Hello,

Our college robotics club wants a combat robot with a spinning bar for its own team. We need one this year. We drive it, repair it and learn from the damage ourselves.

It fights in the 26.3 kg class, which is a hard limit at the scales. The rules allow 24 V and 900 W of rated motor power, and we want to use all of it. A bout lasts three minutes on a steel floor with lips of up to 5 mm at the seams. To go through the arena door and into our crate, it must stay within 900 mm across, bar included, and 300 mm high.

The bar should hit opponents on every side, even ones only 50 mm high. We want at least 300 J in it, and full speed from rest within 3 s. The robot must not turn itself round while the bar spins up. It should drive at 2 m/s or more.

Please design for 800 N square on any striking point, 900 N upward at either tip of the bar, and 400 N upward on any wheel.

The scrutineers want a removable power key, and no hand in the bar's path while the bar is free to turn. The bar must stop within 5 s of losing the radio signal. Robots end up on their backs, so nothing may leak. We have ten minutes to change a wheel between bouts.

We will reuse our 75 MHz receiver (46 x 30 x 20 mm), its 4.8 V pack (52 x 30 x 17 mm) and its 4 mm whip aerial.

A small machine shop will make the parts. Its hardening furnace takes nothing longer than 100 mm, and there is no money for tooling that serves one robot. Materials and bought parts should come to about 2,500 euros.

Regards,
The team captain

**Design reasoning**

## What a bout asks of the bar

300 J at a moderate speed needs inertia far from the centre. Hitting a 50 mm opponent needs a striking point well below that height. Hitting on every side means that the bar must sweep round the whole robot.

| Place for the bar | Result |
|---|---|
| Flat, above the body | Simple, but passes over anything lower than the body |
| Flat, under the body | Long enough to clear the body, it runs into the wheels |
| Low, in front | Hits on one side only |
| Above, with a leg down outside the body at each end | Low hits all round; long levers load the bar and shaft |

I take the last. The level part spans 590 mm with its top at 271 mm. The legs lean out 22 degrees and end 20 mm above the floor. Two short blades cross each leg, with a spike at every tip of each cross, 16 in all. The lowest spikes are centred 30 mm up, the outer ones at 382 mm radius. The sweep is 797 mm across.

Inertia is about 0.087 (legs) + 0.050 (blades) + 0.025 (level part) + 0.020 (spikes) = 0.18 kg m². At 600 rpm, ½ x 0.18 x 62.8² = 355 J.

## Bar, head and column

The bar is one 10 mm plate of 450 HB wear steel, 19 mm wide. A welded knee would be softened by the heat.

- **800 N on the lowest spike**, with no relief counted for the rotor's inertia: bending beside the head is 800 x 371 / 317 mm³ = 940 MPa. With 400 MPa of torsion that makes about 1,170 MPa, against a yield of roughly 1,200. Under such a blow the bar bends before the shaft does.
- **900 N up at a tip**: 900 x 386 = 347 N m at the shaft. Over 785 mm³ (20 mm diameter) that is 442 MPa, against about 750 for quenched and tempered 42CrMo4. The shaft is 170 mm long, too long for the furnace, so it is cut from bar bought already hardened.

A tang under the bar stands in a slot in the shaft's head, on two 8 mm shoulder screws 15 mm apart. One screw would be a hinge. Two share the 347 N m as 23 kN each, or 230 MPa in double shear.

Two 6004 bearings, 91 mm apart, take 347 / 0.091 = 3.8 kN each, against a static rating of 5.0 kN. They sit in one bore of a 52 mm aluminium column, held by the top plate above and a deck on three pillars below.

## Spinning it up

A 400 W, 3,000 rpm motor gives 6 N m at the bar through 5:1, and 12 at the controller's limit. Rated torque reaches full speed in 0.18 x 62.8 / 6 = 1.9 s. Gears or a chain would pass each blow to the motor. A six-rib belt from a 30 mm to a 150 mm pulley can slip. The motor slides on a slotted plate, drawn out by a jack screw.

## An open drum round wheels that drop out

A wheel slides 22 mm off its hub and drops through a slot in the base plate, so the body stays closed. The slot reaches 249 mm from the centre, which settles a 530 mm drum.

Four windows take 2.3 kg out of its 4 mm wall. A closed wall would bring the robot to 28.1 kg, over the limit.

The wheels are 160 mm mower wheels. At 320 rpm they give 2.7 m/s. They carry about 194 N, so at a friction of 0.9 each slips at 97 x 0.9 x 0.08 = 7 N m. The 250 W gearmotors give 6 N m rated and 18 peak. The tyres resist turning with 194 x 0.9 x 0.184 = 32 N m, against the weapon's 12, as long as each wheel is kept from rolling, with 12 / 0.368 x 0.08 = 2.6 N m. The controllers' brakes bite only once a wheel turns, so a steering gyro must make the drive motors push back. Each controller has its own radio channel, while a gyro works on the steering alone. So a mixer must follow it on the robot, and both units and the gain have to be worked out and tried. Each axle runs in a 6001 bearing on either side of its gearbox.

## Keeping the legs off the floor

The centre of gravity is an estimated 4 mm ahead of the axles and 105 mm up. On the front caster alone, the robot would rear at every start and put a leg on the floor. To hold it down at 5 m/s², the axles would have to move back 50 mm, and the wheel slots would then cut through the drum's edge.

So a sprung plastic skid presses on the floor behind with 25 N. The caster then lifts only above about 2 m/s². With the caster on a 5 mm lip, the skid must give 5 x 176 / 160 = 5.5 mm. Six shim rings would stop it after 2 mm, and the tyres would start to unload on any lip above 2 x 160 / 176 = 1.8 mm. With two rings it gives 6 mm, and the legs still clear a flat floor by 20 - 376 x 6 / 176 = 7.2 mm. With the wheels up on a 5 mm lip, that shrinks to 25 - 376 x 11 / 176 = 1.5 mm, which has to be tried at full acceleration. The two are there to come out as the tyres wear. Loaded tyres sink and eat into the 6 - 5.5 = 0.5 mm to spare, so their grip with the caster on a lip must still be tested.

The caster swings right round with 1.4 mm to spare inside its bridge.

## Power, radio and safety

Two sealed 12 V, 4 Ah AGM motorcycle batteries work any way up. Nickel-cadmium packs would be lighter and hold their voltage better, but they cost more.

Plus runs through a 60 A fuse and a key isolator to one copper bar, and minus straight to another. The two bars feed three controllers. Main leads are 6 mm² and drive leads 4 mm². P-clips hold main and radio leads to the base, and no cable crosses a moving joint.

The weapon's controller brakes the bar when the signal fails; a contactor alone would let it coast. One is fitted as a second stop and drops out two seconds later.

A red fork locks the bar to the top plate while the key is turned. With a ring of its own above the sweep it would stand 422 mm high and not pass the arena door. So it ends at 293 mm, and a handle screws into its top edge. The handle comes off once the fork holds the bar, and goes back on before the fork is drawn. Its grip starts 102 mm above the bar, so the fork is set and drawn from above the sweep.

After a bout, a long hooked rod must first turn the bar to within 3 mm of the slots, from outside the sweep. The rod's hook and length have to be worked out and tried.

## Pieces for a single robot

With no tooling, nearly everything is cut from sheet, bar or block.

| Pieces | Material | Process and what it asks |
|---|---|---|
| Base and top plates, deck, lock fork | 6061-T6 | Laser; flat outlines, fork tapped in its edge |
| Lock handle | Free-cutting steel | Turn; threaded end |
| Drum wall | 5052-H32 | Laser, roll, weld; seam in a window |
| Motor plate, switch bracket | 5052-H32 | Laser, bend |
| Bar, blades | Wear steel 450 HB | Laser, drill; blades grooved |
| Shaft, axles, spikes, kingpin | 42CrMo4 | Turn; spikes hardened |
| Column, pillars, large pulley, swivel housing and cap | 6061-T6 | Turn |
| Axle brackets | 6061-T6 | Mill, bore |
| Wheel hubs | 7075-T6 | Turn, mill, broach |
| Caster bridge and fork | S235 | Bridge lasered, then bent; fork bent, then milled |
| Skid, battery trays, bus cover | HDPE | Turn, mill, rout |
| Panel | Phenolic laminate | Rout |

Motors, wheels, bearings, belt, batteries, controllers, contactor and switches are bought.

## Building and mending

The skid, drives, caster and electrics go onto the base first. The weapon drive is built on its deck and lowered onto the pillars. Batteries, drum, top plate and bar follow. A wheel comes off with one M6 screw and its bush. Shims are taken out of the skid as the tyres wear.

## Verdicts

| Target | Verdict |
|---|---|
| 900 mm across, 300 high | Width met: 797. Height met: 271 as it fights, 293 with the lock fork in and its handle off |
| 26.3 kg | To be tested on the scales: estimated at 25.8, only 0.5 kg under, and gyro and mixer come on top |
| 24 V, 900 W | Met: 400 + 2 x 250 W |
| Three-minute bout | To be tested: about 6 min at an estimated mean of 16 A, but only about 2 at full power |
| Hits all round, 50 mm opponents | Met: lowest spikes centred at 30 mm |
| 300 J; full speed in 3 s | Met: 355 J; 1.9 s |
| Holds its heading; 2 m/s | Heading missed: the tyres grip with 32 N m against 12, but brakes alone let the wheels creep. Speed met: 2.7 m/s |
| 5 mm floor lips | To be tested: with the caster on a lip the skid must give 5 x 176 / 160 = 5.5 mm and gives 6, but loaded tyres eat into the 0.5 mm to spare, and a leg can come within 1.5 mm of the floor |
| 800 N on a striking point | To be tested: the bar reaches about 1,170 of roughly 1,200 MPa, so the plate's yield must be certified above that, or the bar made thicker, before release. The base plate under the pillars is unproven here too |
| 900 N up at a tip | To be tested: shaft and bearings hold (3.8 of 5.0 kN), but the 5 mm base plate under the pillars' feet is unproven, and its bending must be worked out before release |
| 400 N on a wheel | Met: caster bridge 206 of 235 MPa with the caster turned sideways, drive axle 66 MPa, where even mild steel bears 235 |
| Key; no hand near a free bar | Key met. Hands missed after a bout: the bar may stop anywhere, and must be turned over the fork's slots before it locks. That needs a rod, not a hand |
| Stop in 5 s | To be tested; 1 s if braking matches the 12 N m drive |
| No leaks; own radio | Leaks met: the batteries are sealed AGM. Receiver, pack and 4 mm aerial have their seats, but the aerial stands inside a metal drum, so its range is to be tested |
| Wheel in ten minutes | To be tested: a post of the drum hides the wheel's screw, so it takes a bent key |
| 2,500 euros | Not shown: the parts list must be priced before anything is ordered; mower wheels, AGM batteries and tool-free parts serve it |

Turned over, the robot stands on its bar and can't drive. That is the price of the all-round sweep, and it stays open until the team says whether it will pay it. The fork can't go in then, so two such rods must turn the robot over from outside the sweep, which has to be tried.

## Free bar, creeping wheels

The model that follows has no rods, no gyro and no mixer. The rods hold up its release, for the sake of hands, and so do the bar's yield and the base plate's bending; gyro and mixer must be in before the first bout.

design.py (build123d, millimetres) builds the pieces and their assembly, and ends with product, the parts list, where each made piece names the folder of its shop programs. Its other words: bodies: what moves as one, the first standing still; joins: how the copies of a body hold; joints: a tree, each at 0 in the pose drawn; holds_by: the pair that keeps a setting, or hand, or load; stops: copies that meet at the end of a range; couples: gears, screws, belts and cables; rolls: how it runs on the floor; springs: their two ends; cables: drawn only; order: each copy with the way it comes from, and how far; show: about six seconds of the product at work; along: threaded on before the wire is fixed; beside: lies by the product; in_place: wound, tied or threaded where it sits; yearly: how many are made in a year; spec: the ratings, loads, sizes and flows of such a product; drives: what moves each axis; tools: tool points with their payload. Part 1 of 3:

FILE: design.py
"""A lightweight combat robot with an overhead spinning bar."""
import math

from build123d import *


# Screws and their holes
CLEAR = {3: 3.4, 4: 4.5, 5: 5.5, 6: 6.6, 8: 9}
PITCH = {3: 0.5, 4: 0.7, 5: 0.8, 6: 1, 8: 1.25}
LEAD_IN, DRILL_POINT = 0.5, 0.6  # a drill's point, in radii
SEAT_GRIP, JOURNAL_GRIP, SLIP = 0.01, 0.01, 0.02  # M7 bearing seats, k6 journals, f7 where a hub or ring slides on

# Drum
DRUM_R, WALL, DRUM_H = 265, 4, 213
BASE_Z, BASE_T = 15, 5
FLOOR_Z = BASE_Z + BASE_T
RIM_Z = FLOOR_Z + DRUM_H
POSTS = (0, 90, 180, 270)
SEAM_ANGLE = -45
WINDOW_L, WINDOW_H, WINDOW_Z = 382, 152, 129
STRAP_W, STRAP_H, STRAP_T = 26, 28, 2
STRAP_ARC = math.degrees(STRAP_W / (DRUM_R + STRAP_T / 2))
STRAP_ZS = (FLOOR_Z + 2, RIM_Z - STRAP_H)
TOP_T, SCALLOP_R, SCALLOP_AT = 4, 114, 214
CLIP_L, CLIP_H, CLIP_W, CLIP_T = 30, 30, 30, 4
CLIP_SCREW_R, RIM_SCREW_IN = 241, 15
RIM_SCREW_ZS = (FLOOR_Z + RIM_SCREW_IN, RIM_Z - RIM_SCREW_IN)

# Sprung tail skid
SKID_Y, SKID_DROP, SKID_TRAVEL = 196, 1, 6  # it presses on the floor, follows it down, and gives so far to its stop
SKID_SHIM, SKID_SHIMS = (35, 25, 1), 2  # DIN 988 rings that set the stop: outside, bore, thickness
SKID_D, SKID_H, SKID_RAMP, SKID_RAMP_H, SKID_PLAY = 36, 44, 30, 6.5, 0.4  # the ramp rides over a step of 6
SKID_SINK, SKID_POCKET = (11, 6), (19, 22)  # across and deep, for the screw's head and for the spring
SKID_HOUSING_D, SKID_FLANGE_D, SKID_WALL, SKID_PCD = 42, 60, 4, 51
SKID_BORE_H = SKID_H + SKID_SHIMS * SKID_SHIM[2] + SKID_TRAVEL - FLOOR_Z
SPRING_WIRE, SPRING_D, SPRING_COILS, SPRING_FREE = 1.6, 18, 6, 40  # 25 N on the floor, 40 N at the stop
SPRING_Z = SKID_H - SKID_POCKET[1]
SPRING_L = FLOOR_Z + SKID_BORE_H - SPRING_Z

# Bar and crosses
BAR_ANGLE = 48
BAR_W, BAR_T, BAR_Z, BAR_SPAN = 19, 10, 271, 590
LEG_LEAN, LEG_DROP, KNEE_R, ELBOW_R = 22, 251, 16, 4
CROSS_DROPS = (136, 210)
BLADE_H, BLADE_T, BLADE_LEAN = 82, 8, 24
LAP, LAP_PLAY = 2, 0.3
SPIKE_OFF = 31
SPIKE_DROPS = tuple(drop + side * SPIKE_OFF for drop in CROSS_DROPS for side in (-1, 1))
SPIKE_AF, SPIKE_HEX, SPIKE_D, SPIKE_NECK, SPIKE_L, SPIKE_TIP = 10, 5, 9.6, 10, 19, 1.6
SPIKE_BORE = 11.5
TANG_H, TANG_R = 12.5, 3
PIN_D, PIN_L, PIN_PITCH = 8, 30, 15  # two ISO 7379 shoulder screws
PIN_DROPS = (BAR_W / 2, BAR_W / 2 + PIN_PITCH)

# Weapon lock
LOCK_R, LOCK_T, LOCK_PRONG, LOCK_REACH, LOCK_PLAY = 205, 10, 12, 35, 0.4  # thick enough for an M6 hole in its edge
LOCK_GAP, LOCK_THROAT = BAR_T + 0.6, BAR_Z - RIM_Z - TOP_T + 2
LOCK_W, LOCK_TOP, LOCK_BORE = 48, LOCK_THROAT + 20, 14  # it ends below the arena door's 300
LOCK_SHANK, LOCK_GRIP, LOCK_STUD = (8, 80), (10, 90), 10  # the handle: across and long, and its thread
LOCK_REST_R, LOCK_REST_ANGLE = 300, 123

# Weapon shaft and column
CHEEK_W, CHEEK_TOP_W, CHEEK_STEP = 22, 16, 24
HEAD_D, CHEEK_AF, CHEEK_R, CHEEK_FOOT, SHOULDER_D, SHOULDER_H = 36, 31, 2, 4.5, 26, 1
SLOT_PLAY, SLOT_H, SLOT_R = 0.05, 36, 4.5  # the slot is milled to the plate as measured, and its floor stays clear of the bar
SHAFT_HRC = (30, 34)  # of the bar as bought, quenched and tempered
COLUMN_D, COLUMN_Z = 52, 127
MAIN_BEARING = (20, 42, 12, 27)  # 6004: bore, outside, width, inner ring
SHAFT_D, SEAT_D, SEAT_W = MAIN_BEARING[0], MAIN_BEARING[1] - SEAT_GRIP, MAIN_BEARING[2]
COLUMN_H = RIM_Z - COLUMN_Z
FLANGE_D, FLANGE_T, FLANGE_PCD = 80, 9, 66
SPIGOT_D, SPIGOT_PLAY, LIP_T, LIP_D = 44, 0.4, 3, 38
SHOULDER_Z = RIM_Z - LIP_T
HEAD_H = BAR_Z - SHOULDER_Z
SPACER_L = SHOULDER_Z - COLUMN_Z - 2 * SEAT_W
MAIN_KEY = (6, 20, 3.5, 2.8)  # DIN 6885 A: width, length, depth in shaft and in hub
END_GAP, END_BORE, LOCK_WASHER = 0.3, 22, (13.5, 8.7, 2.5)

# Belt drive, 5:1
RIBS, RIB_PITCH, RIB_ANGLE, GROOVE_DEPTH, GROOVE_ROOT = 6, 2.34, 40, 2, 0.44  # ISO 9982 PJ
BELT_BACK, BELT_RIB = 1.6, 1.7
PULLEY_D, PINION_D, PULLEY_W, PULLEY_Z = 150, 30, 18, 101
PULLEY_HUB_D, PULLEY_HUB_L, PULLEY_WEB, PULLEY_RIM_D = 34, 23, 6, 134  # the hub runs clear in the deck's bore
PULLEY_HOLES, PULLEY_HOLE_D, PULLEY_HOLE_PCD = 6, 26, 100
PINION_HUB_D, PINION_HUB_L = 24, 9
PINION_KEY, PINION_KEY_Z = (3, 20, 1.8, 1.4), 3  # DIN 6885 A, and its middle above the rim's lower edge
RIB_ZS = [PULLEY_W / 2 + (k - (RIBS - 1) / 2) * RIB_PITCH for k in range(RIBS)]
SHAFT_L, JOURNAL_L = SHOULDER_Z - PULLEY_Z - END_GAP, SHOULDER_Z - COLUMN_Z + 1
MAIN_KEY_AT = PULLEY_Z + PULLEY_HUB_L / 2 + 1 - SHOULDER_Z
MOTOR_ANGLE, MOTOR_AT, MOTOR_D, MOTOR_L = 133, 123, 100, 95
MOTOR_PILOT, MOTOR_PCD, MOTOR_SHAFT_D, MOTOR_SHOULDER_D = 32, 60, 10, 12
SLIDE_T, SLIDE_L, SLIDE_W, SLIDE_TRAVEL, SLIDE_SCREWS = 4, 96, 120, 12, (66, 100)
TAB_AT, TAB_W, TAB_H, JACK_Z, BEND_R = 72, 30, 30, 21, 5
BLOCK, BLOCK_AT, BLOCK_SCREWS, BLOCK_BORE = (12, 36, 30), 209, 22, 14
MOTOR_Z = COLUMN_Z + SLIDE_T
ARMATURE = ((0, 90), (6, 90), (6, 80), (14, 80), (14, 62), (32, 62), (32, 16), (MOTOR_SHOULDER_D / 2, 16))
MOTOR_STUDS, MOTOR_STUD_Z = 24, 40
DECK_T, DECK_HUB_R, DECK_ARM, DECK_NECK, DECK_WINDOW, DECK_BORE = 6, 46, 30, 76, (68, 58), 37
DECK_Z = COLUMN_Z - DECK_T
PILLARS, PILLAR_D = ((-44, -80), (58, 70), (-44, 171)), 20
PILLAR_L = DECK_Z - FLOOR_Z

# Drive wheels
AXLE_Y, WHEEL_D, WHEEL_W, TRACK = 20, 160, 42, 368
AXLE_Z = WHEEL_D / 2
WHEEL_RIM_D, WHEEL_RIM_T, WHEEL_RIBS, WHEEL_BOSS_D, TYRE_SHOULDER, TREADS = 112, 5, 8, 32, 8, 36
WHEEL_BORE, WHEEL_SEAT, WHEEL_WEB, WHEEL_NOSE, WHEEL_RIB_T = 12.7, -6, (1, 4), 12, 3.5  # faces from the wheel's middle
AXLE_BEARING = (12, 28, 8, 17.1)  # 6001
AXLE_D, AXLE_SEAT_D, BRACKET_SEAT_D = AXLE_BEARING[0], WHEEL_BORE - SLIP, AXLE_BEARING[1] - SEAT_GRIP
AXLE_JOURNAL_L = AXLE_BEARING[2] + 1
GEARBOX_X, GEARBOX_W, GEARBOX_R, GEARBOX_PILOT = 123, 50, 32, 24
GEARBOX_HOLES = [(x, y) for x in (-24, 24) for y in (0, -30)]
WORM_DROP, DRIVE_MOTOR_D, DRIVE_MOTOR_Y, DRIVE_STUD_YS = 25, 63, (40, 150), (130, 142)
BRACKET_W, BRACKET_T, BRACKET_TOP, BRACKET_R, BRACKET_SCREWS = 70, 12, 20, 12, 44
BRACKET_FOOT, BRACKET_BORE = AXLE_Z - FLOOR_Z, 17
BRACKET_EYE, BRACKET_EYE_D = -35, 22
SINK_D, SINK_H = 10, 5.5
COLLAR_X = GEARBOX_X + GEARBOX_W / 2 + BRACKET_T
COLLAR_D, COLLAR_W, AXLE_FLOAT, AXLE_BORE = 17, 3, 0.4, 14
AXLE_IN = GEARBOX_W + 2 * BRACKET_T + AXLE_FLOAT
AXLE_OUT = TRACK / 2 - COLLAR_X  # axle and hub end in the wheel's middle, so half a width frees it
HUB_L, HUB_SEAT = AXLE_OUT - COLLAR_W, AXLE_OUT - COLLAR_W + WHEEL_SEAT
HUB_D, HUB_PLAY = 56, 0.3
BUSH_D, BUSH_L = WHEEL_BORE - 0.1, WHEEL_NOSE - END_GAP
AXLE_KEY = (4, 14, 2.5, 1.8)  # DIN 6885 A
AXLE_KEYS = ((GEARBOX_X - COLLAR_X, AXLE_D), (COLLAR_W + HUB_SEAT / 2, WHEEL_BORE))
WHEEL_SLIDE = WHEEL_W / 2 + 1
WHEEL_SLOT = (WHEEL_W + WHEEL_SLIDE + 4, WHEEL_D + 4)  # a wheel slides off its hub and drops through

# Caster
SWIVEL_Y, TRAIL, CASTER_D, CASTER_W, CASTER_RIM_D, CASTER_SHOULDER, SPOKES = -148, 8, 108, 34, 86, 9, 10
STRIP_W, STRIP_T, STRIP_R = 20, 4, 4
BRIDGE_Z, BRIDGE_PAD_D = 131, 44
BRIDGE_SPAN = 128
BRIDGE_FOOT, BRIDGE_SCREWS, BRIDGE_BORE = 112, (85, 102), 18
FORK_GAP, CROWN_Z, FORK_KNEE = 42, 123, 16
FORK_DROP = CROWN_Z - CASTER_D / 2
FORK_LINE = ((0, 0), (0, FORK_KNEE), (TRAIL, FORK_DROP))
FORK_BORE, CROWN_BORE = 8.2, 10.2
SWIVEL_BEARING, CASTER_BEARING = (10, 22, 6, 13.8), (8, 22, 7, 12.5)  # 6900, 608
SWIVEL_D, SWIVEL_H = 40, 33
SWIVEL_SEAT_D, KINGPIN_D = SWIVEL_BEARING[1] - SEAT_GRIP, SWIVEL_BEARING[0] - SLIP
SWIVEL_PCD, SWIVEL_LIP, SWIVEL_BORE = 31, 3, 11
SWIVEL_SPACER_L = SWIVEL_H - SWIVEL_LIP - 2 * SWIVEL_BEARING[2]
CAP_D, CAP_H, CAP_GROOVE_D, CAP_GROOVE_W = 30, 15, 24, 5
CAP_NOSE_D, CAP_NOSE_H, CAP_BORE = 13.5, SWIVEL_LIP + 1, 11
CAP_Z = BRIDGE_Z + SWIVEL_H - SWIVEL_LIP
KINGPIN_AF, KINGPIN_HEAD, KINGPIN_BORE = 17, 3.5, 17
KINGPIN_L = CAP_Z + CAP_BORE - 1 - (CROWN_Z - STRIP_T)
CASTER_HOLE_D = 118
AERIAL_BLOCK, AERIAL_BLOCK_X, AERIAL_D, AERIAL_L = (30, 18, 15), -38, 4, 70
AERIAL_SCREWS, AERIAL_BORE, AERIAL_SOCKET, AERIAL_SET_Z, AERIAL_SET_BORE = 20, 4.1, 11, 8, 10.5

# Batteries: sealed AGM, which work and stay dry any way up
BATTERY, BATTERY_X, BATTERY_Y, LID_H = (65, 90, 120), 104, -79, 12
TERMINAL, TERMINAL_X, TERMINAL_Y, LID_NOTCH, VENT_X = (12, 8, 10), 24, 36, (17, 14), 3
TRAY_T, TRAY_DEPTH, TRAY_LIP, TRAY_PLAY, TRAY_EAR, TRAY_CORNER = 12, 3, 3, 0.5, 7, 4
BATTERY_Z = FLOOR_Z + TRAY_T - TRAY_DEPTH
LID_Z = BATTERY_Z + BATTERY[2]
ROD_PITCH, ROD_L = 76, 150
CLAMP, CLAMP_PAD, CLAMP_PAD_PITCH = (92, 30, 4), (22, 30, 2), 38
CLAMP_Z = LID_Z + CLAMP_PAD[2]
RADIO_PAD, RECEIVER, RECEIVER_X = (56, 30, 10), (46, 30, 20), 106
RECEIVER_Z = CLAMP_Z + CLAMP[2] + RADIO_PAD[2]
BAND_W, BAND_T, BAND_SLOT = 10, 1.2, (14, 4)  # hook-and-loop straps

# Panel and electrics
PANEL_X, PANEL_Y, PANEL_H, PANEL_T = (-82, 66), 48, 76, 5
PANEL_FOOT, PANEL_FOOT_T, PANEL_SCREWS, PANEL_SCREW_UP = 20, 3, (-68, 40), 12
FOOT_SCREWS, FOOT_SCREW_OUT = (-52, 56), 12
BUS, BUS_XS, BUS_Z, BUS_PITCH, BUS_WAYS, BUS_SCREWS = (54, 12, 10), (-51, 15), 77, 14, 4, 28  # minus, plus
LUG_D, LUG_T, LUG_L, LUG_BARREL, BUS_WASHER = 10, 1, 17, (6.5, 8), (11, 5.3, 1.2)
COVER, COVER_WALL, COVER_POCKET, COVER_SCREW_ZS = (128, 32, 20), 2.5, (57, 17), (62, 80)
COVER_X, COVER_Z = sum(BUS_XS) / 2, BUS_Z + BUS[1] / 2 + 1.5 + COVER_WALL - COVER[1] / 2
WIRE_HOLE_XS, WIRE_HOLE_Z, WIRE_HOLE_D = (-72, -30, -18, -6), 43, 8
FUSE_AT, FUSE_SCREWS, FUSE_STUDS, FUSE_T = (180, -100), 54, 30, 6
BOARD, BOARD_X, BOARD_Z, BOARD_SCREWS, BOARD_LIFT, BOARD_CORNER = (56, 50, 1.6), 38, 70, (47, 41), 5, 2
BOARD_PLUGS = {"coil": (-15, 2.5), "supply": (-5.5, 3.96), "signal": (4, 2.54), "lamp": (14, 2)}  # place and pitch: no two take the same plug
PLUG_Y = -19
CONTROLLER, CONTROLLER_X, CONTROLLER_Y, CONTROLLER_SCREWS, EAR_W, EAR_T, MOUNT_T = (68, 50, 14), 48, 122, 60, 11, 4, 3
CONTROLLER_PLACES = ((CONTROLLER_X, CONTROLLER_Y, 0), (-CONTROLLER_X, CONTROLLER_Y, 180), (-70, 210, 180))  # right, left, weapon
CONTACTOR, CONTACTOR_AT, CONTACTOR_SCREWS = (52, 34, 40), (26, -16), 64
PACK, PACK_R, PACK_AT = (52, 30, 17), 6, (-42, -36)
SWITCH_ANGLE, SWITCH_R, SWITCH_PLATE, SWITCH_FOOT, SWITCH_T = 71, 214, (64, 89), 32, 3
ISOLATOR_UP, ISOLATOR_D, ISOLATOR_FLANGE, ISOLATOR_SCREWS, LAMP_UP, LAMP_SIDE = 45, 33, 5, 46, 77, 21  # the key draws out over the window's sill
SWITCH_SCREWS, SWITCH_SCREW_IN = 46, 22
CONTROLLER_STUDS, CONTACTOR_STUDS, ISOLATOR_STUDS, ISOLATOR_BACK, SOCKET_YS = (54, 30), 30, 18, 29, (-8, -4, 0, 4, 8)
GRIP_WALL, GRIP_W, GRIP_TAB = 1.2, 10, 6.4  # P-clips
CABLE_BORE, LOOM_BORE, TWIN_BORE = 5.2, 8, 10.2
GRIPS = {CABLE_BORE: ((80, 66, 0), (-72, -2, 0), (20, 83.5, -90), (-66, 83.5, -90)),
         LOOM_BORE: ((72, 18, 180),), TWIN_BORE: ((-5, 128, 0),)}  # x, y and the way of the tab
TIE_W, TIE_T, TIE_Z, TIE_SPAN = 4.8, 1, 100, 6.5  # the loom is tied to the right battery's outer rod

# Turned rings: outside, bore, length
RINGS = {
    "outer spacer": (MAIN_BEARING[1] - 0.1, 37, SPACER_L),
    "inner spacer": (26, SHAFT_D + 0.2, SPACER_L),
    "pulley spacer": (26, SHAFT_D + 0.2, COLUMN_Z - PULLEY_Z - PULLEY_HUB_L),
    "pulley washer": (32, CLEAR[8], 4),
    "axle washer": (17, CLEAR[6], 2.5),
    "swivel outer spacer": (SWIVEL_BEARING[1] - 0.1, 18, SWIVEL_SPACER_L),
    "swivel inner spacer": (13.5, SWIVEL_BEARING[0] + 0.1, SWIVEL_SPACER_L),
    "crown spacer": (13.5, SWIVEL_BEARING[0] + 0.1, BRIDGE_Z - CROWN_Z),
    "caster spacer": (12, CASTER_BEARING[0] + 0.1, CASTER_W - 2 * CASTER_BEARING[2]),
    "fork spacer": (12, CASTER_BEARING[0] + 0.1, (FORK_GAP - CASTER_W) / 2),
}

ON = (Align.CENTER, Align.CENTER, Align.MIN)
UNDER = (Align.CENTER, Align.CENTER, Align.MAX)
UP, DOWN, RIGHT, LEFT, BACK, FRONT = (0, 0, 1), (0, 0, -1), (1, 0, 0), (-1, 0, 0), (0, 1, 0), (0, -1, 0)


def tan(degrees):
    return math.tan(math.radians(degrees))


def cos(degrees):
    return math.cos(math.radians(degrees))


def polar(r, degrees, z=0):
    return (r * cos(degrees), r * cos(degrees - 90), z)


def at(point, way=UP):
    """A place whose z points that way."""
    return Location(Plane(origin=point, z_dir=way))


def pair(pitch):
    return (-pitch / 2, pitch / 2)


def circle_of(pcd, count=4, start=45):
    return [polar(pcd / 2, start + k * 360 / count)[:2] for k in range(count)]


def along_motor(r, side=0, z=0):
    """A point so far along the line from the column to the weapon motor, and so far to its left."""
    return tuple(Vector(r, side, z).rotate(Axis.Z, MOTOR_ANGLE))


def at_switches(r, side=0, z=0):
    """The same along the line from the column to the main switch."""
    return tuple(Vector(r, side, z).rotate(Axis.Z, SWITCH_ANGLE))


def leg_middle(drop):
    """The middle of a leg, so far under the bar's top edge."""
    return BAR_SPAN / 2 + drop * tan(LEG_LEAN) - BAR_W / 2 / cos(LEG_LEAN)


# Hole patterns, by the holes' diameter where a piece has several
CLIP_HOLES = circle_of(2 * CLIP_SCREW_R, len(POSTS), POSTS[0])
FLANGE_HOLES = circle_of(FLANGE_PCD, len(POSTS), POSTS[0])
BAR_HOLES = [((side * leg_middle(drop), -drop, side * BAR_T / 2), (0, 0, side)) for side in (1, -1) for drop in SPIKE_DROPS + CROSS_DROPS]
BLADE_SPIKES = pair(2 * SPIKE_OFF / cos(BLADE_LEAN))
SLIDE_HOLES = [along_motor(MOTOR_AT + r, side)[:2] for r in pair(SLIDE_SCREWS[0]) for side in pair(SLIDE_SCREWS[1])]
BLOCK_HOLES = [along_motor(BLOCK_AT, side)[:2] for side in pair(BLOCK_SCREWS)]
DECK_CLEARED = {DECK_BORE: [(0, 0)], CLEAR[6]: FLANGE_HOLES, CLEAR[8]: PILLARS, CLEAR[5]: BLOCK_HOLES}
DECK_TAPPED = {6: SLIDE_HOLES}
BATTERY_XS = (BATTERY_X, -BATTERY_X)
BRACKET_HOLES = [(side * (GEARBOX_X + x), AXLE_Y + y) for side in (1, -1) for x in pair(GEARBOX_W + BRACKET_T) for y in pair(BRACKET_SCREWS)]
BRIDGE_HOLES = [(side * x, SWIVEL_Y) for side in (1, -1) for x in BRIDGE_SCREWS]
FOOT_HOLES = [(x, PANEL_Y - FOOT_SCREW_OUT) for x in FOOT_SCREWS] + [at_switches(SWITCH_R - SWITCH_SCREW_IN, y)[:2] for y in pair(SWITCH_SCREWS)]
ROD_HOLES = [(middle + x, BATTERY_Y) for middle in BATTERY_XS for x in pair(ROD_PITCH)]
UNIT_HOLES = ([(x, y + ear) for x, y, _ in CONTROLLER_PLACES for ear in pair(CONTROLLER_SCREWS)]
              + [(CONTACTOR_AT[0] + x, CONTACTOR_AT[1]) for x in pair(CONTACTOR_SCREWS)])
FUSE_HOLES = [(FUSE_AT[0], FUSE_AT[1] + y) for y in pair(FUSE_SCREWS)]
SKID_HOLES = [(x, SKID_Y + y) for x, y in circle_of(SKID_PCD)]
BASE_CLEARED = {CLEAR[6]: CLIP_HOLES + BRACKET_HOLES + BRIDGE_HOLES, CLEAR[8]: PILLARS, CLEAR[5]: FOOT_HOLES, CLEAR[4]: UNIT_HOLES + FUSE_HOLES,
                SKID_D + 1: [(0, SKID_Y)]}
GRIP_HOLES = [tuple(Vector(x, y) + polar(bore / 2 + GRIP_TAB, way))[:2] for bore, places in GRIPS.items() for x, y, way in places]
BASE_TAPPED = {5: ROD_HOLES, 4: GRIP_HOLES + SKID_HOLES}
BUS_HOLES = {5: [(k - (BUS_WAYS - 1) / 2) * BUS_PITCH for k in range(BUS_WAYS)], 4: pair(BUS_SCREWS)}
WAYS, BUS_FIXINGS = [[(middle + x, BUS_Z) for middle in BUS_XS for x in BUS_HOLES[d]] for d in (5, 4)]
COVER_HOLES = [(COVER_X, z) for z in COVER_SCREW_ZS]
PANEL_HOLES = {5: [(x, FLOOR_Z + PANEL_SCREW_UP) for x in PANEL_SCREWS], 4: BUS_FIXINGS + COVER_HOLES,
               3: [(BOARD_X + x, BOARD_Z + z) for x in pair(BOARD_SCREWS[0]) for z in pair(BOARD_SCREWS[1])]}
SWITCH_HOLES = [(0, ISOLATOR_UP, ISOLATOR_D + 0.5), *[(y, ISOLATOR_UP, CLEAR[5]) for y in pair(ISOLATOR_SCREWS)],
                (LAMP_SIDE, LAMP_UP, 8.2), (0, LAMP_UP, 8.2), (-LAMP_SIDE, LAMP_UP, 6.2)]


def section(points):
    """Half of a turned piece's section, from its corners as (radius, z)."""
    with BuildSketch(Plane.XZ) as half:
        Polygon(*points, align=None)
    return half.sketch


def bent_strip(corners, thickness, radius, width):
    """A strip that is bent square at each corner of its middle line (x, z), and lies across y."""
    with BuildPart() as strip:
        with BuildSketch(Plane.XZ):
            with BuildLine():
                FilletPolyline(*corners, radius=radius + thickness / 2)
            trace(line_width=thickness)
        extrude(amount=width / 2, both=True)
    return strip.part


# ---------------------------------------------------------------- Drum

def window_cutter():
    """A window as it lies after rolling: cut square to the sheet, so its edges point at the drum's axis."""
    middle, r = DRUM_R - WALL / 2, WINDOW_H / 2
    end = [polar(r, a) for a in range(-90, 91, 5)]
    outlines = []
    for depth in (DRUM_R / 2, DRUM_R + 10):
        arc = [Vector(depth, depth * math.tan((WINDOW_L / 2 - r + u) / middle), v) for u, v, _ in end]
        near = Edge.make_spline(arc, parameters=[k / (len(arc) - 1) for k in range(len(arc))])
        far = near.rotate(Axis.X, 180)
        outlines.append(Wire([near, Edge.make_line(near @ 1, far @ 0), far, Edge.make_line(far @ 1, near @ 0)]))
    return Solid.make_loft(outlines, ruled=True)


def make_drum_wall():
    """Rolled and welded; the seam lies on +x, in the middle of a window."""
    cutter = window_cutter()
    with BuildPart() as wall:
        with BuildSketch():
            Circle(DRUM_R)
            Circle(DRUM_R - WALL, mode=Mode.SUBTRACT)
        extrude(amount=DRUM_H)
        with Locations((0, 0, WINDOW_Z - FLOOR_Z)), PolarLocations(0, len(POSTS)):
            add(cutter, mode=Mode.SUBTRACT)
        with Locations(*[at(polar(DRUM_R, a - SEAM_ANGLE, z - FLOOR_Z), polar(1, a - SEAM_ANGLE)) for a in POSTS for z in RIM_SCREW_ZS]):
            Cylinder(CLEAR[6] / 2, 4 * WALL, mode=Mode.SUBTRACT)
    return wall.part


def make_seam_strap():
    """Butt strap, TIG welded over the seam on each rim."""
    with BuildPart() as strap:
        with BuildSketch(Plane.XZ):
            with Locations((DRUM_R, 0)):
                Rectangle(STRAP_T, STRAP_H, align=Align.MIN)
        revolve(axis=Axis.Z, revolution_arc=STRAP_ARC)
    return strap.part


def make_top_plate():
    with BuildPart() as plate:
        with BuildSketch() as outline:
            Circle(DRUM_R)
            with PolarLocations(SCALLOP_AT, len(POSTS), start_angle=45):
                Circle(SCALLOP_R, mode=Mode.SUBTRACT)
            fillet([v for v in outline.vertices() if abs(v.Y) > 1 and math.hypot(v.X, v.Y) > DRUM_R - 0.1], 2)
            Circle((SPIGOT_D + SPIGOT_PLAY) / 2, mode=Mode.SUBTRACT)
            with Locations(*CLIP_HOLES, *FLANGE_HOLES):
                Circle(CLEAR[6] / 2, mode=Mode.SUBTRACT)
            with Locations(*[(-LOCK_R, y) for y in pair(LOCK_GAP + LOCK_PRONG)]):  # for the lock pin's prongs
                Rectangle(LOCK_T + LOCK_PLAY, LOCK_PRONG + LOCK_PLAY, mode=Mode.SUBTRACT)
        extrude(amount=TOP_T)
    return plate.part


def make_base_plate():
    """The wall stands on it, and its edge shows as a seam all round."""
    with BuildPart() as plate:
        with BuildSketch():
            Circle(DRUM_R)
            with Locations(*[(x, AXLE_Y) for x in pair(TRACK + WHEEL_SLIDE)]):
                RectangleRounded(*WHEEL_SLOT, 6, mode=Mode.SUBTRACT)
            with Locations(*[(PACK_AT[0] + x, PACK_AT[1]) for x in pair(PACK[1] + BAND_SLOT[1])]):
                RectangleRounded(*BAND_SLOT, 1, rotation=90, mode=Mode.SUBTRACT)
            with Locations((0, SWIVEL_Y)):
                Circle(CASTER_HOLE_D / 2, mode=Mode.SUBTRACT)
            for d, holes in (*BASE_CLEARED.items(), *BASE_TAPPED.items()):
                with Locations(*holes):
                    Circle(d / 2, mode=Mode.SUBTRACT)
        extrude(amount=BASE_T)
    return plate.part


def make_rim_clip():
    """Angle whose back is milled to the wall's curve; the wall lies at x = 0, the plate at z = 0."""
    with BuildPart() as clip:
        with BuildSketch(Plane.XZ):
            Rectangle(CLIP_L, CLIP_T, align=(Align.MAX, Align.MIN))
            Rectangle(CLIP_T, CLIP_H, align=(Align.MAX, Align.MIN))
        extrude(amount=CLIP_W / 2, both=True)
        with Locations((WALL - DRUM_R, 0)):
            Cylinder(DRUM_R - WALL, CLIP_H, align=ON, rotation=(0, 0, 180), mode=Mode.INTERSECT)
        with Locations(at((CLIP_SCREW_R - DRUM_R + WALL, 0, 0)), at((0, 0, RIM_SCREW_IN), RIGHT)):
            Cylinder(CLEAR[6] / 2, 4 * CLIP_T, mode=Mode.SUBTRACT)
    return clip.part


def make_skid():
    """Its spring holds the tail up and the caster down. Under hard acceleration it meets its stop with legs and blades 7 mm clear of the floor."""
    r = SKID_D / 2
    with BuildPart() as skid:
        revolve(section([(0, 0), (r - SKID_RAMP_H / tan(SKID_RAMP), 0), (r, SKID_RAMP_H), (r, SKID_H - LEAD_IN), (r - LEAD_IN, SKID_H), (0, SKID_H)]), Axis.Z)
        with Locations(at((0, 0, 0), DOWN)):
            CounterBoreHole(CLEAR[6] / 2, SKID_SINK[0] / 2, SKID_SINK[1])
        with Locations((0, 0, SKID_H)):
            Cylinder(SKID_POCKET[0] / 2, SKID_POCKET[1], align=UNDER, mode=Mode.SUBTRACT)
    return skid.part


def make_skid_housing():
    """The shims on the skid stop against its ceiling, and are taken out as the tyres wear; the nut on its top sets the drop."""
    bore, r, top = (SKID_D + SKID_PLAY) / 2, SKID_HOUSING_D / 2, SKID_BORE_H + SKID_WALL
    with BuildPart() as housing:
        revolve(section([(bore + LEAD_IN, 0), (SKID_FLANGE_D / 2, 0), (SKID_FLANGE_D / 2, SKID_WALL), (r, SKID_WALL), (r, top - LEAD_IN), (r - LEAD_IN, top),
                         (CLEAR[6] / 2, top), (CLEAR[6] / 2, SKID_BORE_H), (bore, SKID_BORE_H), (bore, LEAD_IN)]), Axis.Z)
        with Locations(*circle_of(SKID_PCD)):
            Hole(CLEAR[4] / 2)
    return housing.part


def make_skid_spring():
    return tube(SPRING_D, SPRING_D - 2 * SPRING_WIRE, SPRING_L)


# ---------------------------------------------------------------- Weapon

def make_bar():
    """One plate: level part, legs and the tang that stands in the shaft's head. It lies in x, y with its top edge on y = 0."""
    wide = BAR_W / cos(LEG_LEAN)
    half = [(leg_middle(drop) + side * wide / 2, -drop) for drop, side in ((0, 1), (LEG_DROP, 1), (LEG_DROP, -1), (BAR_W, -1))]
    with BuildPart() as bar:
        with BuildSketch() as outline:
            Polygon(*[(-x, y) for x, y in half], *half[::-1], align=None)
            fillet(outline.vertices().group_by(Axis.Y)[-1], ELBOW_R)
            fillet(outline.vertices().group_by(Axis.Y)[1], KNEE_R)
            Rectangle(CHEEK_W, BAR_W + TANG_H, align=(Align.CENTER, Align.MAX))
            fillet(outline.vertices().filter_by(lambda v: abs(v.X) < CHEEK_W and v.Y < -1), TANG_R)
        extrude(amount=BAR_T / 2, both=True)
        with Locations(*[(0, -drop) for drop in PIN_DROPS]):
            Hole(PIN_D / 2)
        with Locations(*[at(point, way) for point, way in BAR_HOLES]):
            CounterSinkHole(CLEAR[5] / 2, SUNK[5] / 2, counter_sink_angle=90)
    return bar.part


def make_cross_blade():
    """Lies along x, its back on z = 0; the lap groove sits over the leg and keeps it from turning."""
    length, skew = BLADE_H / cos(BLADE_LEAN), BAR_W / 2 * tan(BLADE_LEAN)
    with BuildPart() as blade:
        with BuildSketch():
            Polygon(*[(end * length / 2 + side * skew, side * BAR_W / 2) for end, side in ((-1, -1), (1, -1), (1, 1), (-1, 1))], align=None)
        extrude(amount=BLADE_T)
        Box(length, BAR_W + LAP_PLAY, LAP, align=ON, rotation=(0, 0, -LEG_LEAN - BLADE_LEAN), mode=Mode.SUBTRACT)
        Hole(CLEAR[5] / 2)
        with Locations(*[at((x, 0, 0), DOWN) for x in BLADE_SPIKES]):
            CounterSinkHole(CLEAR[5] / 2, SUNK[5] / 2, counter_sink_angle=90)
    return blade.part


def blind_hole(d, depth):
    """A tapped hole down from z = 0, which ends in the tap drill's point."""
    core = (d - PITCH[d]) / 2
    with BuildPart() as hole:
        revolve(section([(0, 0), (d / 2, 0), (d / 2, 1.5 * PITCH[d] - depth), (core, 1.5 * PITCH[d] - depth), (core, -depth),
                         (0, -depth - core * DRILL_POINT)]), Axis.Z)
    return hole.part


def make_spike():
    """A hardened nut with a point."""
    hole = blind_hole(5, SPIKE_BORE)
    with BuildPart() as spike:
        with BuildSketch():
            RegularPolygon(SPIKE_AF / 2, 6, major_radius=False)
        extrude(amount=SPIKE_HEX)
        revolve(section([(0, 0), (SPIKE_D / 2, 0), (SPIKE_D / 2, SPIKE_NECK), (SPIKE_TIP / 2, SPIKE_L), (0, SPIKE_L)]), Axis.Z)
        add(hole, rotation=(180, 0, 0), mode=Mode.SUBTRACT)
    return spike.part


def keyseat(key, z, shaft_d):
    """The room of a parallel key in a shaft along z, on its +x side."""
    with BuildPart() as seat:
        with BuildSketch(Plane.YZ.offset(shaft_d / 2 - key[2])):
            with Locations((0, z)):
                SlotOverall(key[1], key[0], rotation=90)
        extrude(amount=key[0])
    return seat.part


def keyway(key, bore, length):
    """The broached way for that key in a hub from z = 0."""
    with BuildPart() as way:
        Box(bore / 2 + key[3], key[0], length, align=(Align.MIN, Align.CENTER, Align.MIN))
    return way.part


def flats(across, z):
    """What a bull-nosed cutter takes off two sides of the head, above z."""
    with BuildPart() as cut:
        with BuildSketch(Plane.XZ):
            with Locations(*[(x, z + HEAD_H / 2) for x in pair(across + HEAD_D)]):
                RectangleRounded(HEAD_D, HEAD_H, CHEEK_R)
        extrude(amount=HEAD_D, both=True)
    return cut.part


def make_weapon_shaft():
    """The shoulder is z = 0. The bar's tang stands in the slot, on two shoulder screws whose holes are reamed in one jig with the bar's."""
    # It takes the blows, so it is cut from pre-hardened bar, 42CrMo4+QT
    end, r, head = (SHAFT_D - SLIP) / 2, (SHAFT_D + JOURNAL_GRIP) / 2, HEAD_D / 2
    seat, hole = keyseat(MAIN_KEY, MAIN_KEY_AT, SHAFT_D), blind_hole(8, END_BORE)
    edges, faces = [flats(CHEEK_W, CHEEK_FOOT), flats(CHEEK_TOP_W, CHEEK_STEP)], flats(CHEEK_AF, CHEEK_FOOT)
    with BuildPart() as shaft:
        revolve(section([(0, -SHAFT_L), (end - LEAD_IN, -SHAFT_L), (end, LEAD_IN - SHAFT_L), (end, -JOURNAL_L - LEAD_IN), (r, -JOURNAL_L), (r, 0),
                         (SHOULDER_D / 2, 0), (SHOULDER_D / 2, SHOULDER_H), (head - LEAD_IN, SHOULDER_H), (head, SHOULDER_H + LEAD_IN),
                         (head, HEAD_H), (0, HEAD_H)]), Axis.Z)
        add(edges, mode=Mode.SUBTRACT)
        add(faces, rotation=(0, 0, 90), mode=Mode.SUBTRACT)
        with BuildSketch(Plane.YZ):
            with Locations((0, HEAD_H)):
                RectangleRounded(BAR_T + SLOT_PLAY, 2 * SLOT_H, SLOT_R)
        extrude(amount=HEAD_D, both=True, mode=Mode.SUBTRACT)
        with Locations(*[at((0, 0, HEAD_H - drop), BACK) for drop in PIN_DROPS]):
            Cylinder(PIN_D / 2, 2 * HEAD_D, mode=Mode.SUBTRACT)
        add(seat, mode=Mode.SUBTRACT)
        with Locations(at((0, 0, -SHAFT_L), DOWN)):
            add(hole, mode=Mode.SUBTRACT)
    return shaft.part


def make_lock_pin():
    """A fork that straddles the bar and stands in the top plate, its shoulders on y = 0. It is drawn out upward, by a handle that screws into its top edge."""
    inner, outer = LOCK_GAP / 2, LOCK_GAP / 2 + LOCK_PRONG
    half = [(inner, LOCK_THROAT), (inner, LOCK_PRONG - LOCK_REACH), (inner + 3, -LOCK_REACH), (outer - 3, -LOCK_REACH), (outer, LOCK_PRONG - LOCK_REACH),
            (outer, 0), (LOCK_W / 2, 0), (LOCK_W / 2, LOCK_TOP)]
    hole = blind_hole(6, LOCK_BORE)
    with BuildPart() as pin:
        with BuildSketch():
            Polygon(*half, *[(-x, y) for x, y in half[::-1]], align=None)
        extrude(amount=LOCK_T)
        with Locations(at((0, LOCK_TOP, LOCK_T / 2), BACK)):
            add(hole, mode=Mode.SUBTRACT)
    return pin.part


def make_lock_handle():
    """Its shoulder is z = 0, over an M6 thread. The thicker grip starts 100 mm above the bar, and keeps the hand out of the sweep."""
    shank, grip, top = LOCK_SHANK[0] / 2, LOCK_GRIP[0] / 2, LOCK_SHANK[1] + LOCK_GRIP[1]
    with BuildPart() as handle:
        revolve(section([(0, -LOCK_STUD), (6 / 2 - LEAD_IN, -LOCK_STUD), (6 / 2, LEAD_IN - LOCK_STUD), (6 / 2, 0), (shank, 0), (shank, LOCK_SHANK[1]),
                         (grip, LOCK_SHANK[1]), (grip, top - LEAD_IN), (grip - LEAD_IN, top), (0, top)]), Axis.Z)
    return handle.part


def make_column():
    """Both 6004 bearings sit in one bore, entered from the foot; the spigot centres the top plate."""
    bore, waist, flange, lip = SEAT_D / 2, COLUMN_D / 2, FLANGE_D / 2, COLUMN_H - LIP_T
    top = COLUMN_H + TOP_T
    with BuildPart() as column:
        revolve(section([(bore + LEAD_IN, 0), (flange, 0), (flange, FLANGE_T), (waist, FLANGE_T), (waist, COLUMN_H - FLANGE_T),
                         (flange, COLUMN_H - FLANGE_T), (flange, COLUMN_H), (SPIGOT_D / 2, COLUMN_H), (SPIGOT_D / 2, top - LEAD_IN),
                         (SPIGOT_D / 2 - LEAD_IN, top), (LIP_D / 2, top), (LIP_D / 2, lip), (bore, lip), (bore, LEAD_IN)]), Axis.Z)
        with Locations(*FLANGE_HOLES):
            Hole(6 / 2)
    return column.part


def make_ring(name):
    """A spacer or end washer."""
    outside, bore, length = RINGS[name]
    with BuildPart() as ring:
        Cylinder(outside / 2, length, align=ON)
        Hole(bore / 2)
    return ring.part


def rib_line(r, depth):
    """The corners (radius, z) of the belt's ribs, or of their grooves in a rim of radius r."""
    top = GROOVE_ROOT / 2 + GROOVE_DEPTH * tan(RIB_ANGLE / 2)
    tip = top - depth * tan(RIB_ANGLE / 2)
    return [point for z in RIB_ZS for point in ((r, z - top), (r - depth, z - tip), (r - depth, z + tip), (r, z + top))]


def make_weapon_pulley():
    r, bore = PULLEY_D / 2, SHAFT_D / 2
    way = keyway(MAIN_KEY, SHAFT_D, PULLEY_HUB_L)
    with BuildPart() as pulley:
        revolve(section([(bore, 0), (r, 0), *rib_line(r, GROOVE_DEPTH), (r, PULLEY_W), (PULLEY_RIM_D / 2, PULLEY_W), (PULLEY_RIM_D / 2, PULLEY_WEB),
                         (PULLEY_HUB_D / 2, PULLEY_WEB), (PULLEY_HUB_D / 2, PULLEY_HUB_L), (bore + LEAD_IN, PULLEY_HUB_L),
                         (bore, PULLEY_HUB_L - LEAD_IN)]), Axis.Z)
        with PolarLocations(PULLEY_HOLE_PCD / 2, PULLEY_HOLES):
            Hole(PULLEY_HOLE_D / 2)
        add(way, mode=Mode.SUBTRACT)
    return pulley.part


def make_motor_pulley():
    """Its top seats on the shaft's shoulder, in line with the large pulley; its hub hangs below the deck, where a key reaches the set screw."""
    r, bore = PINION_D / 2, MOTOR_SHAFT_D / 2
    way = keyway(PINION_KEY, MOTOR_SHAFT_D, PINION_HUB_L + PULLEY_W)
    with BuildPart() as pulley:
        revolve(section([(bore, -PINION_HUB_L), (PINION_HUB_D / 2, -PINION_HUB_L), (PINION_HUB_D / 2, 0), (r, 0), *rib_line(r, GROOVE_DEPTH), (r, PULLEY_W),
                         (bore + 0.3, PULLEY_W), (bore, PULLEY_W - 0.3)]), Axis.Z)
        with Locations((0, 0, -PINION_HUB_L)):
            add(way, mode=Mode.SUBTRACT)
        with Locations(at((0, 0, -PINION_HUB_L / 2), RIGHT)):
            Cylinder(5 / 2, PINION_HUB_D, align=ON, mode=Mode.SUBTRACT)
    return pulley.part


def make_deck():
    """Carries the column's foot and the weapon motor above the belt."""
    near, far, end = MOTOR_AT - SLIDE_L / 2, MOTOR_AT + SLIDE_L / 2, BLOCK_AT + BLOCK[0] / 2 + 2
    half = [(0, DECK_NECK / 2), (near - 20, DECK_NECK / 2), (near, SLIDE_W / 2), (far, SLIDE_W / 2), (end, BLOCK[1] / 2 + 2)]
    with BuildPart() as deck:
        with BuildSketch() as outline:
            Polygon(*[along_motor(r, -side)[:2] for r, side in half], *[along_motor(r, side)[:2] for r, side in half[::-1]], align=None)
            Circle(DECK_HUB_R)
            for a, b in (((0, 0), PILLARS[0]), ((0, 0), PILLARS[1]), (PILLARS[1], PILLARS[2]), (PILLARS[2], along_motor(MOTOR_AT)[:2])):
                SlotCenterPoint(Vector(a) / 2 + Vector(b) / 2, b, DECK_ARM)
            with Locations(along_motor(MOTOR_AT)):
                RectangleRounded(*DECK_WINDOW, 6, rotation=MOTOR_ANGLE, mode=Mode.SUBTRACT)
            for d, holes in (*DECK_CLEARED.items(), *DECK_TAPPED.items()):
                with Locations(*holes):
                    Circle(d / 2, mode=Mode.SUBTRACT)
        extrude(amount=DECK_T)
    return deck.part


def make_pillar():
    hole = blind_hole(8, END_BORE)
    with BuildPart() as pillar:
        Cylinder(PILLAR_D / 2, PILLAR_L, align=ON)
        chamfer(pillar.edges().filter_by(GeomType.CIRCLE), LEAD_IN)
        with Locations(at((0, 0, PILLAR_L)), at((0, 0, 0), DOWN)):
            add(hole, mode=Mode.SUBTRACT)
    return pillar.part


def motor_plate_outline(end):
    """Seen from above, with the tab running on to x = end."""
    root = TAB_AT - SLIDE_T - BEND_R - 3
    half = [(-SLIDE_L / 2, SLIDE_W / 2), (SLIDE_L / 2, SLIDE_W / 2), (root, TAB_W / 2), (end, TAB_W / 2)]
    with BuildSketch() as outline:
        Polygon(*[(x, -y) for x, y in half], *half[::-1], align=None)
        fillet(outline.vertices().filter_by(lambda v: abs(v.Y) > TAB_W), 6)
        Circle((MOTOR_PILOT + SPIGOT_PLAY) / 2, mode=Mode.SUBTRACT)
        with Locations(*circle_of(MOTOR_PCD)):
            Circle(CLEAR[6] / 2, mode=Mode.SUBTRACT)
        with GridLocations(*SLIDE_SCREWS, 2, 2):
            SlotCenterToCenter(SLIDE_TRAVEL, CLEAR[6], mode=Mode.SUBTRACT)
    return outline.sketch


def make_motor_plate():
    """Slides on the deck. The jack screw pulls on its tab, with 320 N, so that the belt grips at the motor's limit; four screws lock it."""
    strip = bent_strip([(-SLIDE_L / 2, SLIDE_T / 2), (TAB_AT - SLIDE_T / 2, SLIDE_T / 2), (TAB_AT - SLIDE_T / 2, TAB_H)], SLIDE_T, BEND_R, SLIDE_W)
    outline = motor_plate_outline(TAB_AT + 1)
    with BuildPart() as plate:
        extrude(outline, amount=TAB_H)
        add(strip, mode=Mode.INTERSECT)
        with Locations(at((TAB_AT, 0, JACK_Z), RIGHT)):
            Cylinder(CLEAR[6] / 2, 4 * SLIDE_T, mode=Mode.SUBTRACT)
    return plate.part


def make_tension_block():
    hole = blind_hole(5, BLOCK_BORE)
    with BuildPart() as block:
        Box(*BLOCK, align=ON)
        with Locations(at((0, 0, JACK_Z), RIGHT)):
            Hole(CLEAR[6] / 2)
        with Locations(*[at((0, y, 0), DOWN) for y in pair(BLOCK_SCREWS)]):
            add(hole, mode=Mode.SUBTRACT)
    return block.part


# ---------------------------------------------------------------- Drive

def make_axle_bracket():
    """The axle is z, the gearbox lies on z = 0 and centres in the bore under the 6001 bearing."""
    seat, hole = BRACKET_SEAT_D / 2, blind_hole(6, BRACKET_BORE)
    floor = BRACKET_T - AXLE_BEARING[2]
    with BuildPart() as bracket:
        with BuildSketch() as outline:
            with Locations((0, -BRACKET_FOOT)):
                Rectangle(BRACKET_W, BRACKET_FOOT + BRACKET_TOP, align=(Align.CENTER, Align.MIN))
            fillet(outline.vertices().group_by(Axis.Y)[-1], BRACKET_R)
            with Locations((0, BRACKET_EYE)):
                Circle(BRACKET_EYE_D / 2, mode=Mode.SUBTRACT)
        extrude(amount=BRACKET_T)
        revolve(section([(0, 0), (GEARBOX_PILOT / 2, 0), (GEARBOX_PILOT / 2, floor), (seat, floor), (seat, BRACKET_T - LEAD_IN),
                         (seat + LEAD_IN, BRACKET_T), (0, BRACKET_T)]), Axis.Z, mode=Mode.SUBTRACT)
        with Locations(*[(x, y, BRACKET_T) for x, y in GEARBOX_HOLES]):
            CounterBoreHole(CLEAR[5] / 2, SINK_D / 2, SINK_H)
        with Locations(*[at((x, -BRACKET_FOOT, BRACKET_T / 2), FRONT) for x in pair(BRACKET_SCREWS)]):
            add(hole, mode=Mode.SUBTRACT)
    return bracket.part


def make_axle():
    """The collar's inner face is z = 0, and the wheel is at +z. Only the bearing at the collar is pressed on; gearbox and inner bearing slide."""
    end, r, seat, collar = (AXLE_D - SLIP) / 2, (AXLE_D + JOURNAL_GRIP) / 2, AXLE_SEAT_D / 2, COLLAR_D / 2
    seats, hole = [keyseat(AXLE_KEY, z, d) for z, d in AXLE_KEYS], blind_hole(6, AXLE_BORE)
    with BuildPart() as axle:
        revolve(section([(0, -AXLE_IN), (end - LEAD_IN, -AXLE_IN), (end, LEAD_IN - AXLE_IN), (end, -AXLE_JOURNAL_L - LEAD_IN), (r, -AXLE_JOURNAL_L),
                         (r, 0), (collar, 0), (collar, COLLAR_W), (seat, COLLAR_W), (seat, AXLE_OUT - LEAD_IN),
                         (seat - LEAD_IN, AXLE_OUT), (0, AXLE_OUT)]), Axis.Z)
        add(seats, mode=Mode.SUBTRACT)
        with Locations(at((0, 0, AXLE_OUT)), at((0, 0, -AXLE_IN), DOWN)):
            add(hole, mode=Mode.SUBTRACT)
    return axle.part

def make_wheel_hub():
    """The wheel's boss centres in its recess, and its eight dogs drive the wheel by the ribs."""
    bore, recess = WHEEL_BORE / 2, (WHEEL_BOSS_D + HUB_PLAY) / 2
    way = keyway(AXLE_KEY, WHEEL_BORE, HUB_L)
    with BuildPart() as hub:
        revolve(section([(bore + LEAD_IN, 0), (HUB_D / 2, 0), (HUB_D / 2, HUB_L), (recess + LEAD_IN, HUB_L), (recess, HUB_L - LEAD_IN), (recess, HUB_SEAT),
                         (bore, HUB_SEAT), (bore, LEAD_IN)]), Axis.Z)
        with Locations((0, 0, HUB_SEAT)), PolarLocations(HUB_D / 2, WHEEL_RIBS):
            Box(HUB_D / 2, WHEEL_RIB_T + HUB_PLAY, HUB_L, align=ON, mode=Mode.SUBTRACT)
        add(way, mode=Mode.SUBTRACT)
    return hub.part


def make_wheel_bush():
    """Fills the outer half of the wheel's bore; its flange, on z = 0, clamps the wheel to the hub."""
    outside, bore, thick = RINGS["axle washer"]
    with BuildPart() as bush:
        revolve(section([(bore / 2, -BUSH_L), (BUSH_D / 2 - LEAD_IN, -BUSH_L), (BUSH_D / 2, LEAD_IN - BUSH_L), (BUSH_D / 2, 0), (outside / 2, 0),
                         (outside / 2, thick), (bore / 2, thick)]), Axis.Z)
    return bush.part


# ---------------------------------------------------------------- Caster

def bridge_outline(end):
    """Seen from above, with the strip running on to x = -end and end."""
    with BuildSketch() as outline:
        Rectangle(2 * end, STRIP_W)
        Circle(BRIDGE_PAD_D / 2)
        fillet(outline.vertices().filter_by(lambda v: abs(v.X) < BRIDGE_PAD_D and abs(v.Y) > 1), 8)
        fillet(outline.vertices().filter_by(lambda v: abs(v.X) > end - 1), 4)
        Circle(BRIDGE_BORE / 2, mode=Mode.SUBTRACT)
        with Locations(*circle_of(SWIVEL_PCD), *[(AERIAL_BLOCK_X + x, 0) for x in pair(AERIAL_SCREWS)]):
            Circle(CLEAR[4] / 2, mode=Mode.SUBTRACT)
        with Locations(*[(side * (end - BRIDGE_FOOT + x), 0) for side in (-1, 1) for x in BRIDGE_SCREWS]):
            Circle(CLEAR[6] / 2, mode=Mode.SUBTRACT)
    return outline.sketch


def make_caster_bridge():
    leg, high = (BRIDGE_SPAN + STRIP_T) / 2, BRIDGE_Z - FLOOR_Z
    half = [(leg, high - STRIP_T / 2), (leg, STRIP_T / 2), (BRIDGE_FOOT, STRIP_T / 2)]
    strip = bent_strip([*[(-x, z) for x, z in half[::-1]], *half], STRIP_T, STRIP_R, BRIDGE_PAD_D + 2)
    outline = bridge_outline(BRIDGE_FOOT)
    with BuildPart() as bridge:
        extrude(outline, amount=high)
        add(strip, mode=Mode.INTERSECT)
    return bridge.part


def fork_outline(above=0):
    """Seen from the side, as (y, z), running on so far above the crown."""
    line = [(0, -above), *FORK_LINE[1:]]
    with BuildSketch() as outline:
        Polygon(*[(y - STRIP_W / 2, -z) for y, z in line], *[(y + STRIP_W / 2, -z) for y, z in line[::-1]], align=None)
        with Locations((TRAIL, -FORK_DROP)):
            Circle(STRIP_W / 2)
    return outline.sketch


def make_caster_fork():
    """The crown's top is z = 0; the legs trail toward +y."""
    leg, low = (FORK_GAP + STRIP_T) / 2, -FORK_DROP - STRIP_W
    strip = bent_strip([(-leg, low), (-leg, -STRIP_T / 2), (leg, -STRIP_T / 2), (leg, low)], STRIP_T, STRIP_R, 3 * STRIP_W)
    outline = Plane.YZ * fork_outline()
    with BuildPart() as fork:
        extrude(outline, amount=FORK_GAP, both=True)
        add(strip, mode=Mode.INTERSECT)
        Cylinder(CROWN_BORE / 2, 4 * STRIP_T, mode=Mode.SUBTRACT)
        with Locations(at((0, TRAIL, -FORK_DROP), RIGHT)):
            Cylinder(FORK_BORE / 2, 2 * FORK_GAP, mode=Mode.SUBTRACT)
    return fork.part


def make_swivel_housing():
    """Both 6900 bearings sit in one bore, between its lip and the bridge."""
    r, bore, lip = SWIVEL_D / 2, SWIVEL_SEAT_D / 2, SWIVEL_H - SWIVEL_LIP
    hole = blind_hole(4, SWIVEL_BORE)
    with BuildPart() as housing:
        revolve(section([(bore + LEAD_IN, 0), (r, 0), (r, SWIVEL_H - LEAD_IN), (r - LEAD_IN, SWIVEL_H), (BRIDGE_BORE / 2, SWIVEL_H),
                         (BRIDGE_BORE / 2, lip), (bore, lip), (bore, LEAD_IN)]), Axis.Z)
        with Locations(*[at((x, y, 0), DOWN) for x, y in circle_of(SWIVEL_PCD)]):
            add(hole, mode=Mode.SUBTRACT)
    return housing.part


def make_kingpin():
    hole = blind_hole(6, KINGPIN_BORE)
    with BuildPart() as pin:
        with BuildSketch():
            RegularPolygon(KINGPIN_AF / 2, 6, major_radius=False)
        extrude(amount=-KINGPIN_HEAD)
        Cylinder(KINGPIN_D / 2, KINGPIN_L, align=ON)
        chamfer(pin.edges().sort_by(Axis.Z)[-1], LEAD_IN)
        with Locations((0, 0, KINGPIN_L)):
            add(hole, mode=Mode.SUBTRACT)
    return pin.part


def make_swivel_cap():
    r, groove, bore, top = CAP_D / 2, CAP_GROOVE_D / 2, RINGS["crown spacer"][1] / 2, CAP_NOSE_H + CAP_H
    low, high = (CAP_NOSE_H + CAP_H / 2 + z for z in pair(CAP_GROOVE_W))
    with BuildPart() as cap:
        revolve(section([(bore, 0), (CAP_NOSE_D / 2, 0), (CAP_NOSE_D / 2, CAP_NOSE_H), (r - 1, CAP_NOSE_H), (r, CAP_NOSE_H + 1), (r, low), (groove, low),
                         (groove, high), (r, high), (r, top - 1), (r - 1, top), (CLEAR[6] / 2, top), (CLEAR[6] / 2, CAP_BORE), (bore, CAP_BORE)]), Axis.Z)
    return cap.part


def make_aerial_block():
    hole, set_hole, r, top = blind_hole(4, SWIVEL_BORE), blind_hole(4, AERIAL_SET_BORE), AERIAL_BORE / 2, AERIAL_BLOCK[2]
    with BuildPart() as block:
        Box(*AERIAL_BLOCK, align=ON)
        revolve(section([(0, top), (r, top), (r, top - AERIAL_SOCKET), (0, top - AERIAL_SOCKET - r * DRILL_POINT)]), Axis.Z, mode=Mode.SUBTRACT)
        with Locations(at((0, -AERIAL_BLOCK[1] / 2, AERIAL_SET_Z), FRONT)):
            add(set_hole, mode=Mode.SUBTRACT)
        with Locations(*[at((x, 0, 0), DOWN) for x in pair(AERIAL_SCREWS)]):
            add(hole, mode=Mode.SUBTRACT)
    return block.part


# ---------------------------------------------------------------- Mounts for the electrics

def make_battery_tray():
    wide, long = (size + 2 * TRAY_PLAY for size in BATTERY[:2])
    with BuildPart() as tray:
        with BuildSketch() as outline:
            half = [(wide / 2 + TRAY_LIP, -long / 2 - TRAY_LIP), (ROD_PITCH / 2 + TRAY_EAR, 0), (wide / 2 + TRAY_LIP, long / 2 + TRAY_LIP)]
            Polygon(*half, *[(-x, -y) for x, y in half], align=None)
            fillet(outline.vertices(), TRAY_CORNER + TRAY_LIP)
            with GridLocations(ROD_PITCH, 0, 2, 1):
                Circle(CLEAR[5] / 2, mode=Mode.SUBTRACT)
        extrude(amount=TRAY_T)
        with BuildSketch(Plane.XY.offset(TRAY_T)):
            RectangleRounded(wide, long, TRAY_CORNER)
        extrude(amount=-TRAY_DEPTH, mode=Mode.SUBTRACT)
    return tray.part


def flat_plate(size, corner, holes=(), d=0):
    with BuildPart() as plate:
        with BuildSketch():
            RectangleRounded(*size[:2], corner)
            if holes:
                with Locations(*holes):
                    Circle(d / 2, mode=Mode.SUBTRACT)
        extrude(amount=size[2])
    return plate.part


def make_battery_clamp():
    return flat_plate(CLAMP, 10, [(x, 0) for x in pair(ROD_PITCH)], CLEAR[5])


def make_clamp_pad():
    return flat_plate(CLAMP_PAD, 2)


def make_radio_pad():
    return flat_plate(RADIO_PAD, 3)


def make_controller_pad():
    with BuildPart() as pad:
        with BuildSketch():
            RectangleRounded(*CONTROLLER[:2], 2)
            SlotCenterToCenter(CONTROLLER_SCREWS, EAR_W + 1, rotation=90)
            with GridLocations(0, CONTROLLER_SCREWS, 1, 2):
                Circle(CLEAR[4] / 2, mode=Mode.SUBTRACT)
        extrude(amount=MOUNT_T)
    return pad.part


def make_bus_bar():
    """Each lug is screwed straight onto the copper; two nylon screws of its own hold the bar to the panel."""
    with BuildPart() as bar:
        Box(*BUS, align=ON)
        for d, xs in BUS_HOLES.items():
            with Locations(*[(x, 0) for x in xs]):
                Hole(d / 2)
    return bar.part


def make_bus_cover():
    """Its open side is z = 0. Each bar has a pocket of its own, which the leads leave downward."""
    with BuildPart() as cover:
        Box(*COVER, align=ON)
        with BuildSketch():
            with Locations(*[(x - COVER_X, -COVER_WALL - COVER[1] / 2) for x in BUS_XS]):
                RectangleRounded(COVER_POCKET[0], 2 * COVER[1], 3)
        extrude(amount=COVER_POCKET[1], mode=Mode.SUBTRACT)
        with Locations(*[(0, z - COVER_Z) for z in COVER_SCREW_ZS]):
            Hole(CLEAR[4] / 2)
    return cover.part


def make_board():
    """The radio switch: it holds the contactor in while the receiver says so, and drops it two seconds after, once the bar is braked."""
    return flat_plate(BOARD, BOARD_CORNER, [(x, y) for x in pair(BOARD_SCREWS[0]) for y in pair(BOARD_SCREWS[1])], 3.2)


def make_panel():
    """Its lower edge is y = 0, its front face the top."""
    with BuildPart() as panel:
        with BuildSketch() as outline:
            with Locations((PANEL_X[0], 0)):
                Rectangle(PANEL_X[1] - PANEL_X[0], PANEL_H, align=Align.MIN)
            fillet(outline.vertices().group_by(Axis.Y)[-1], 4)
            for d, holes in PANEL_HOLES.items():
                with Locations(*[(x, z - FLOOR_Z) for x, z in holes]):
                    Circle(CLEAR[d] / 2, mode=Mode.SUBTRACT)
            with Locations(*[(x, WIRE_HOLE_Z - FLOOR_Z) for x in WIRE_HOLE_XS]):
                Circle(WIRE_HOLE_D / 2, mode=Mode.SUBTRACT)
        extrude(amount=PANEL_T)
    return panel.part
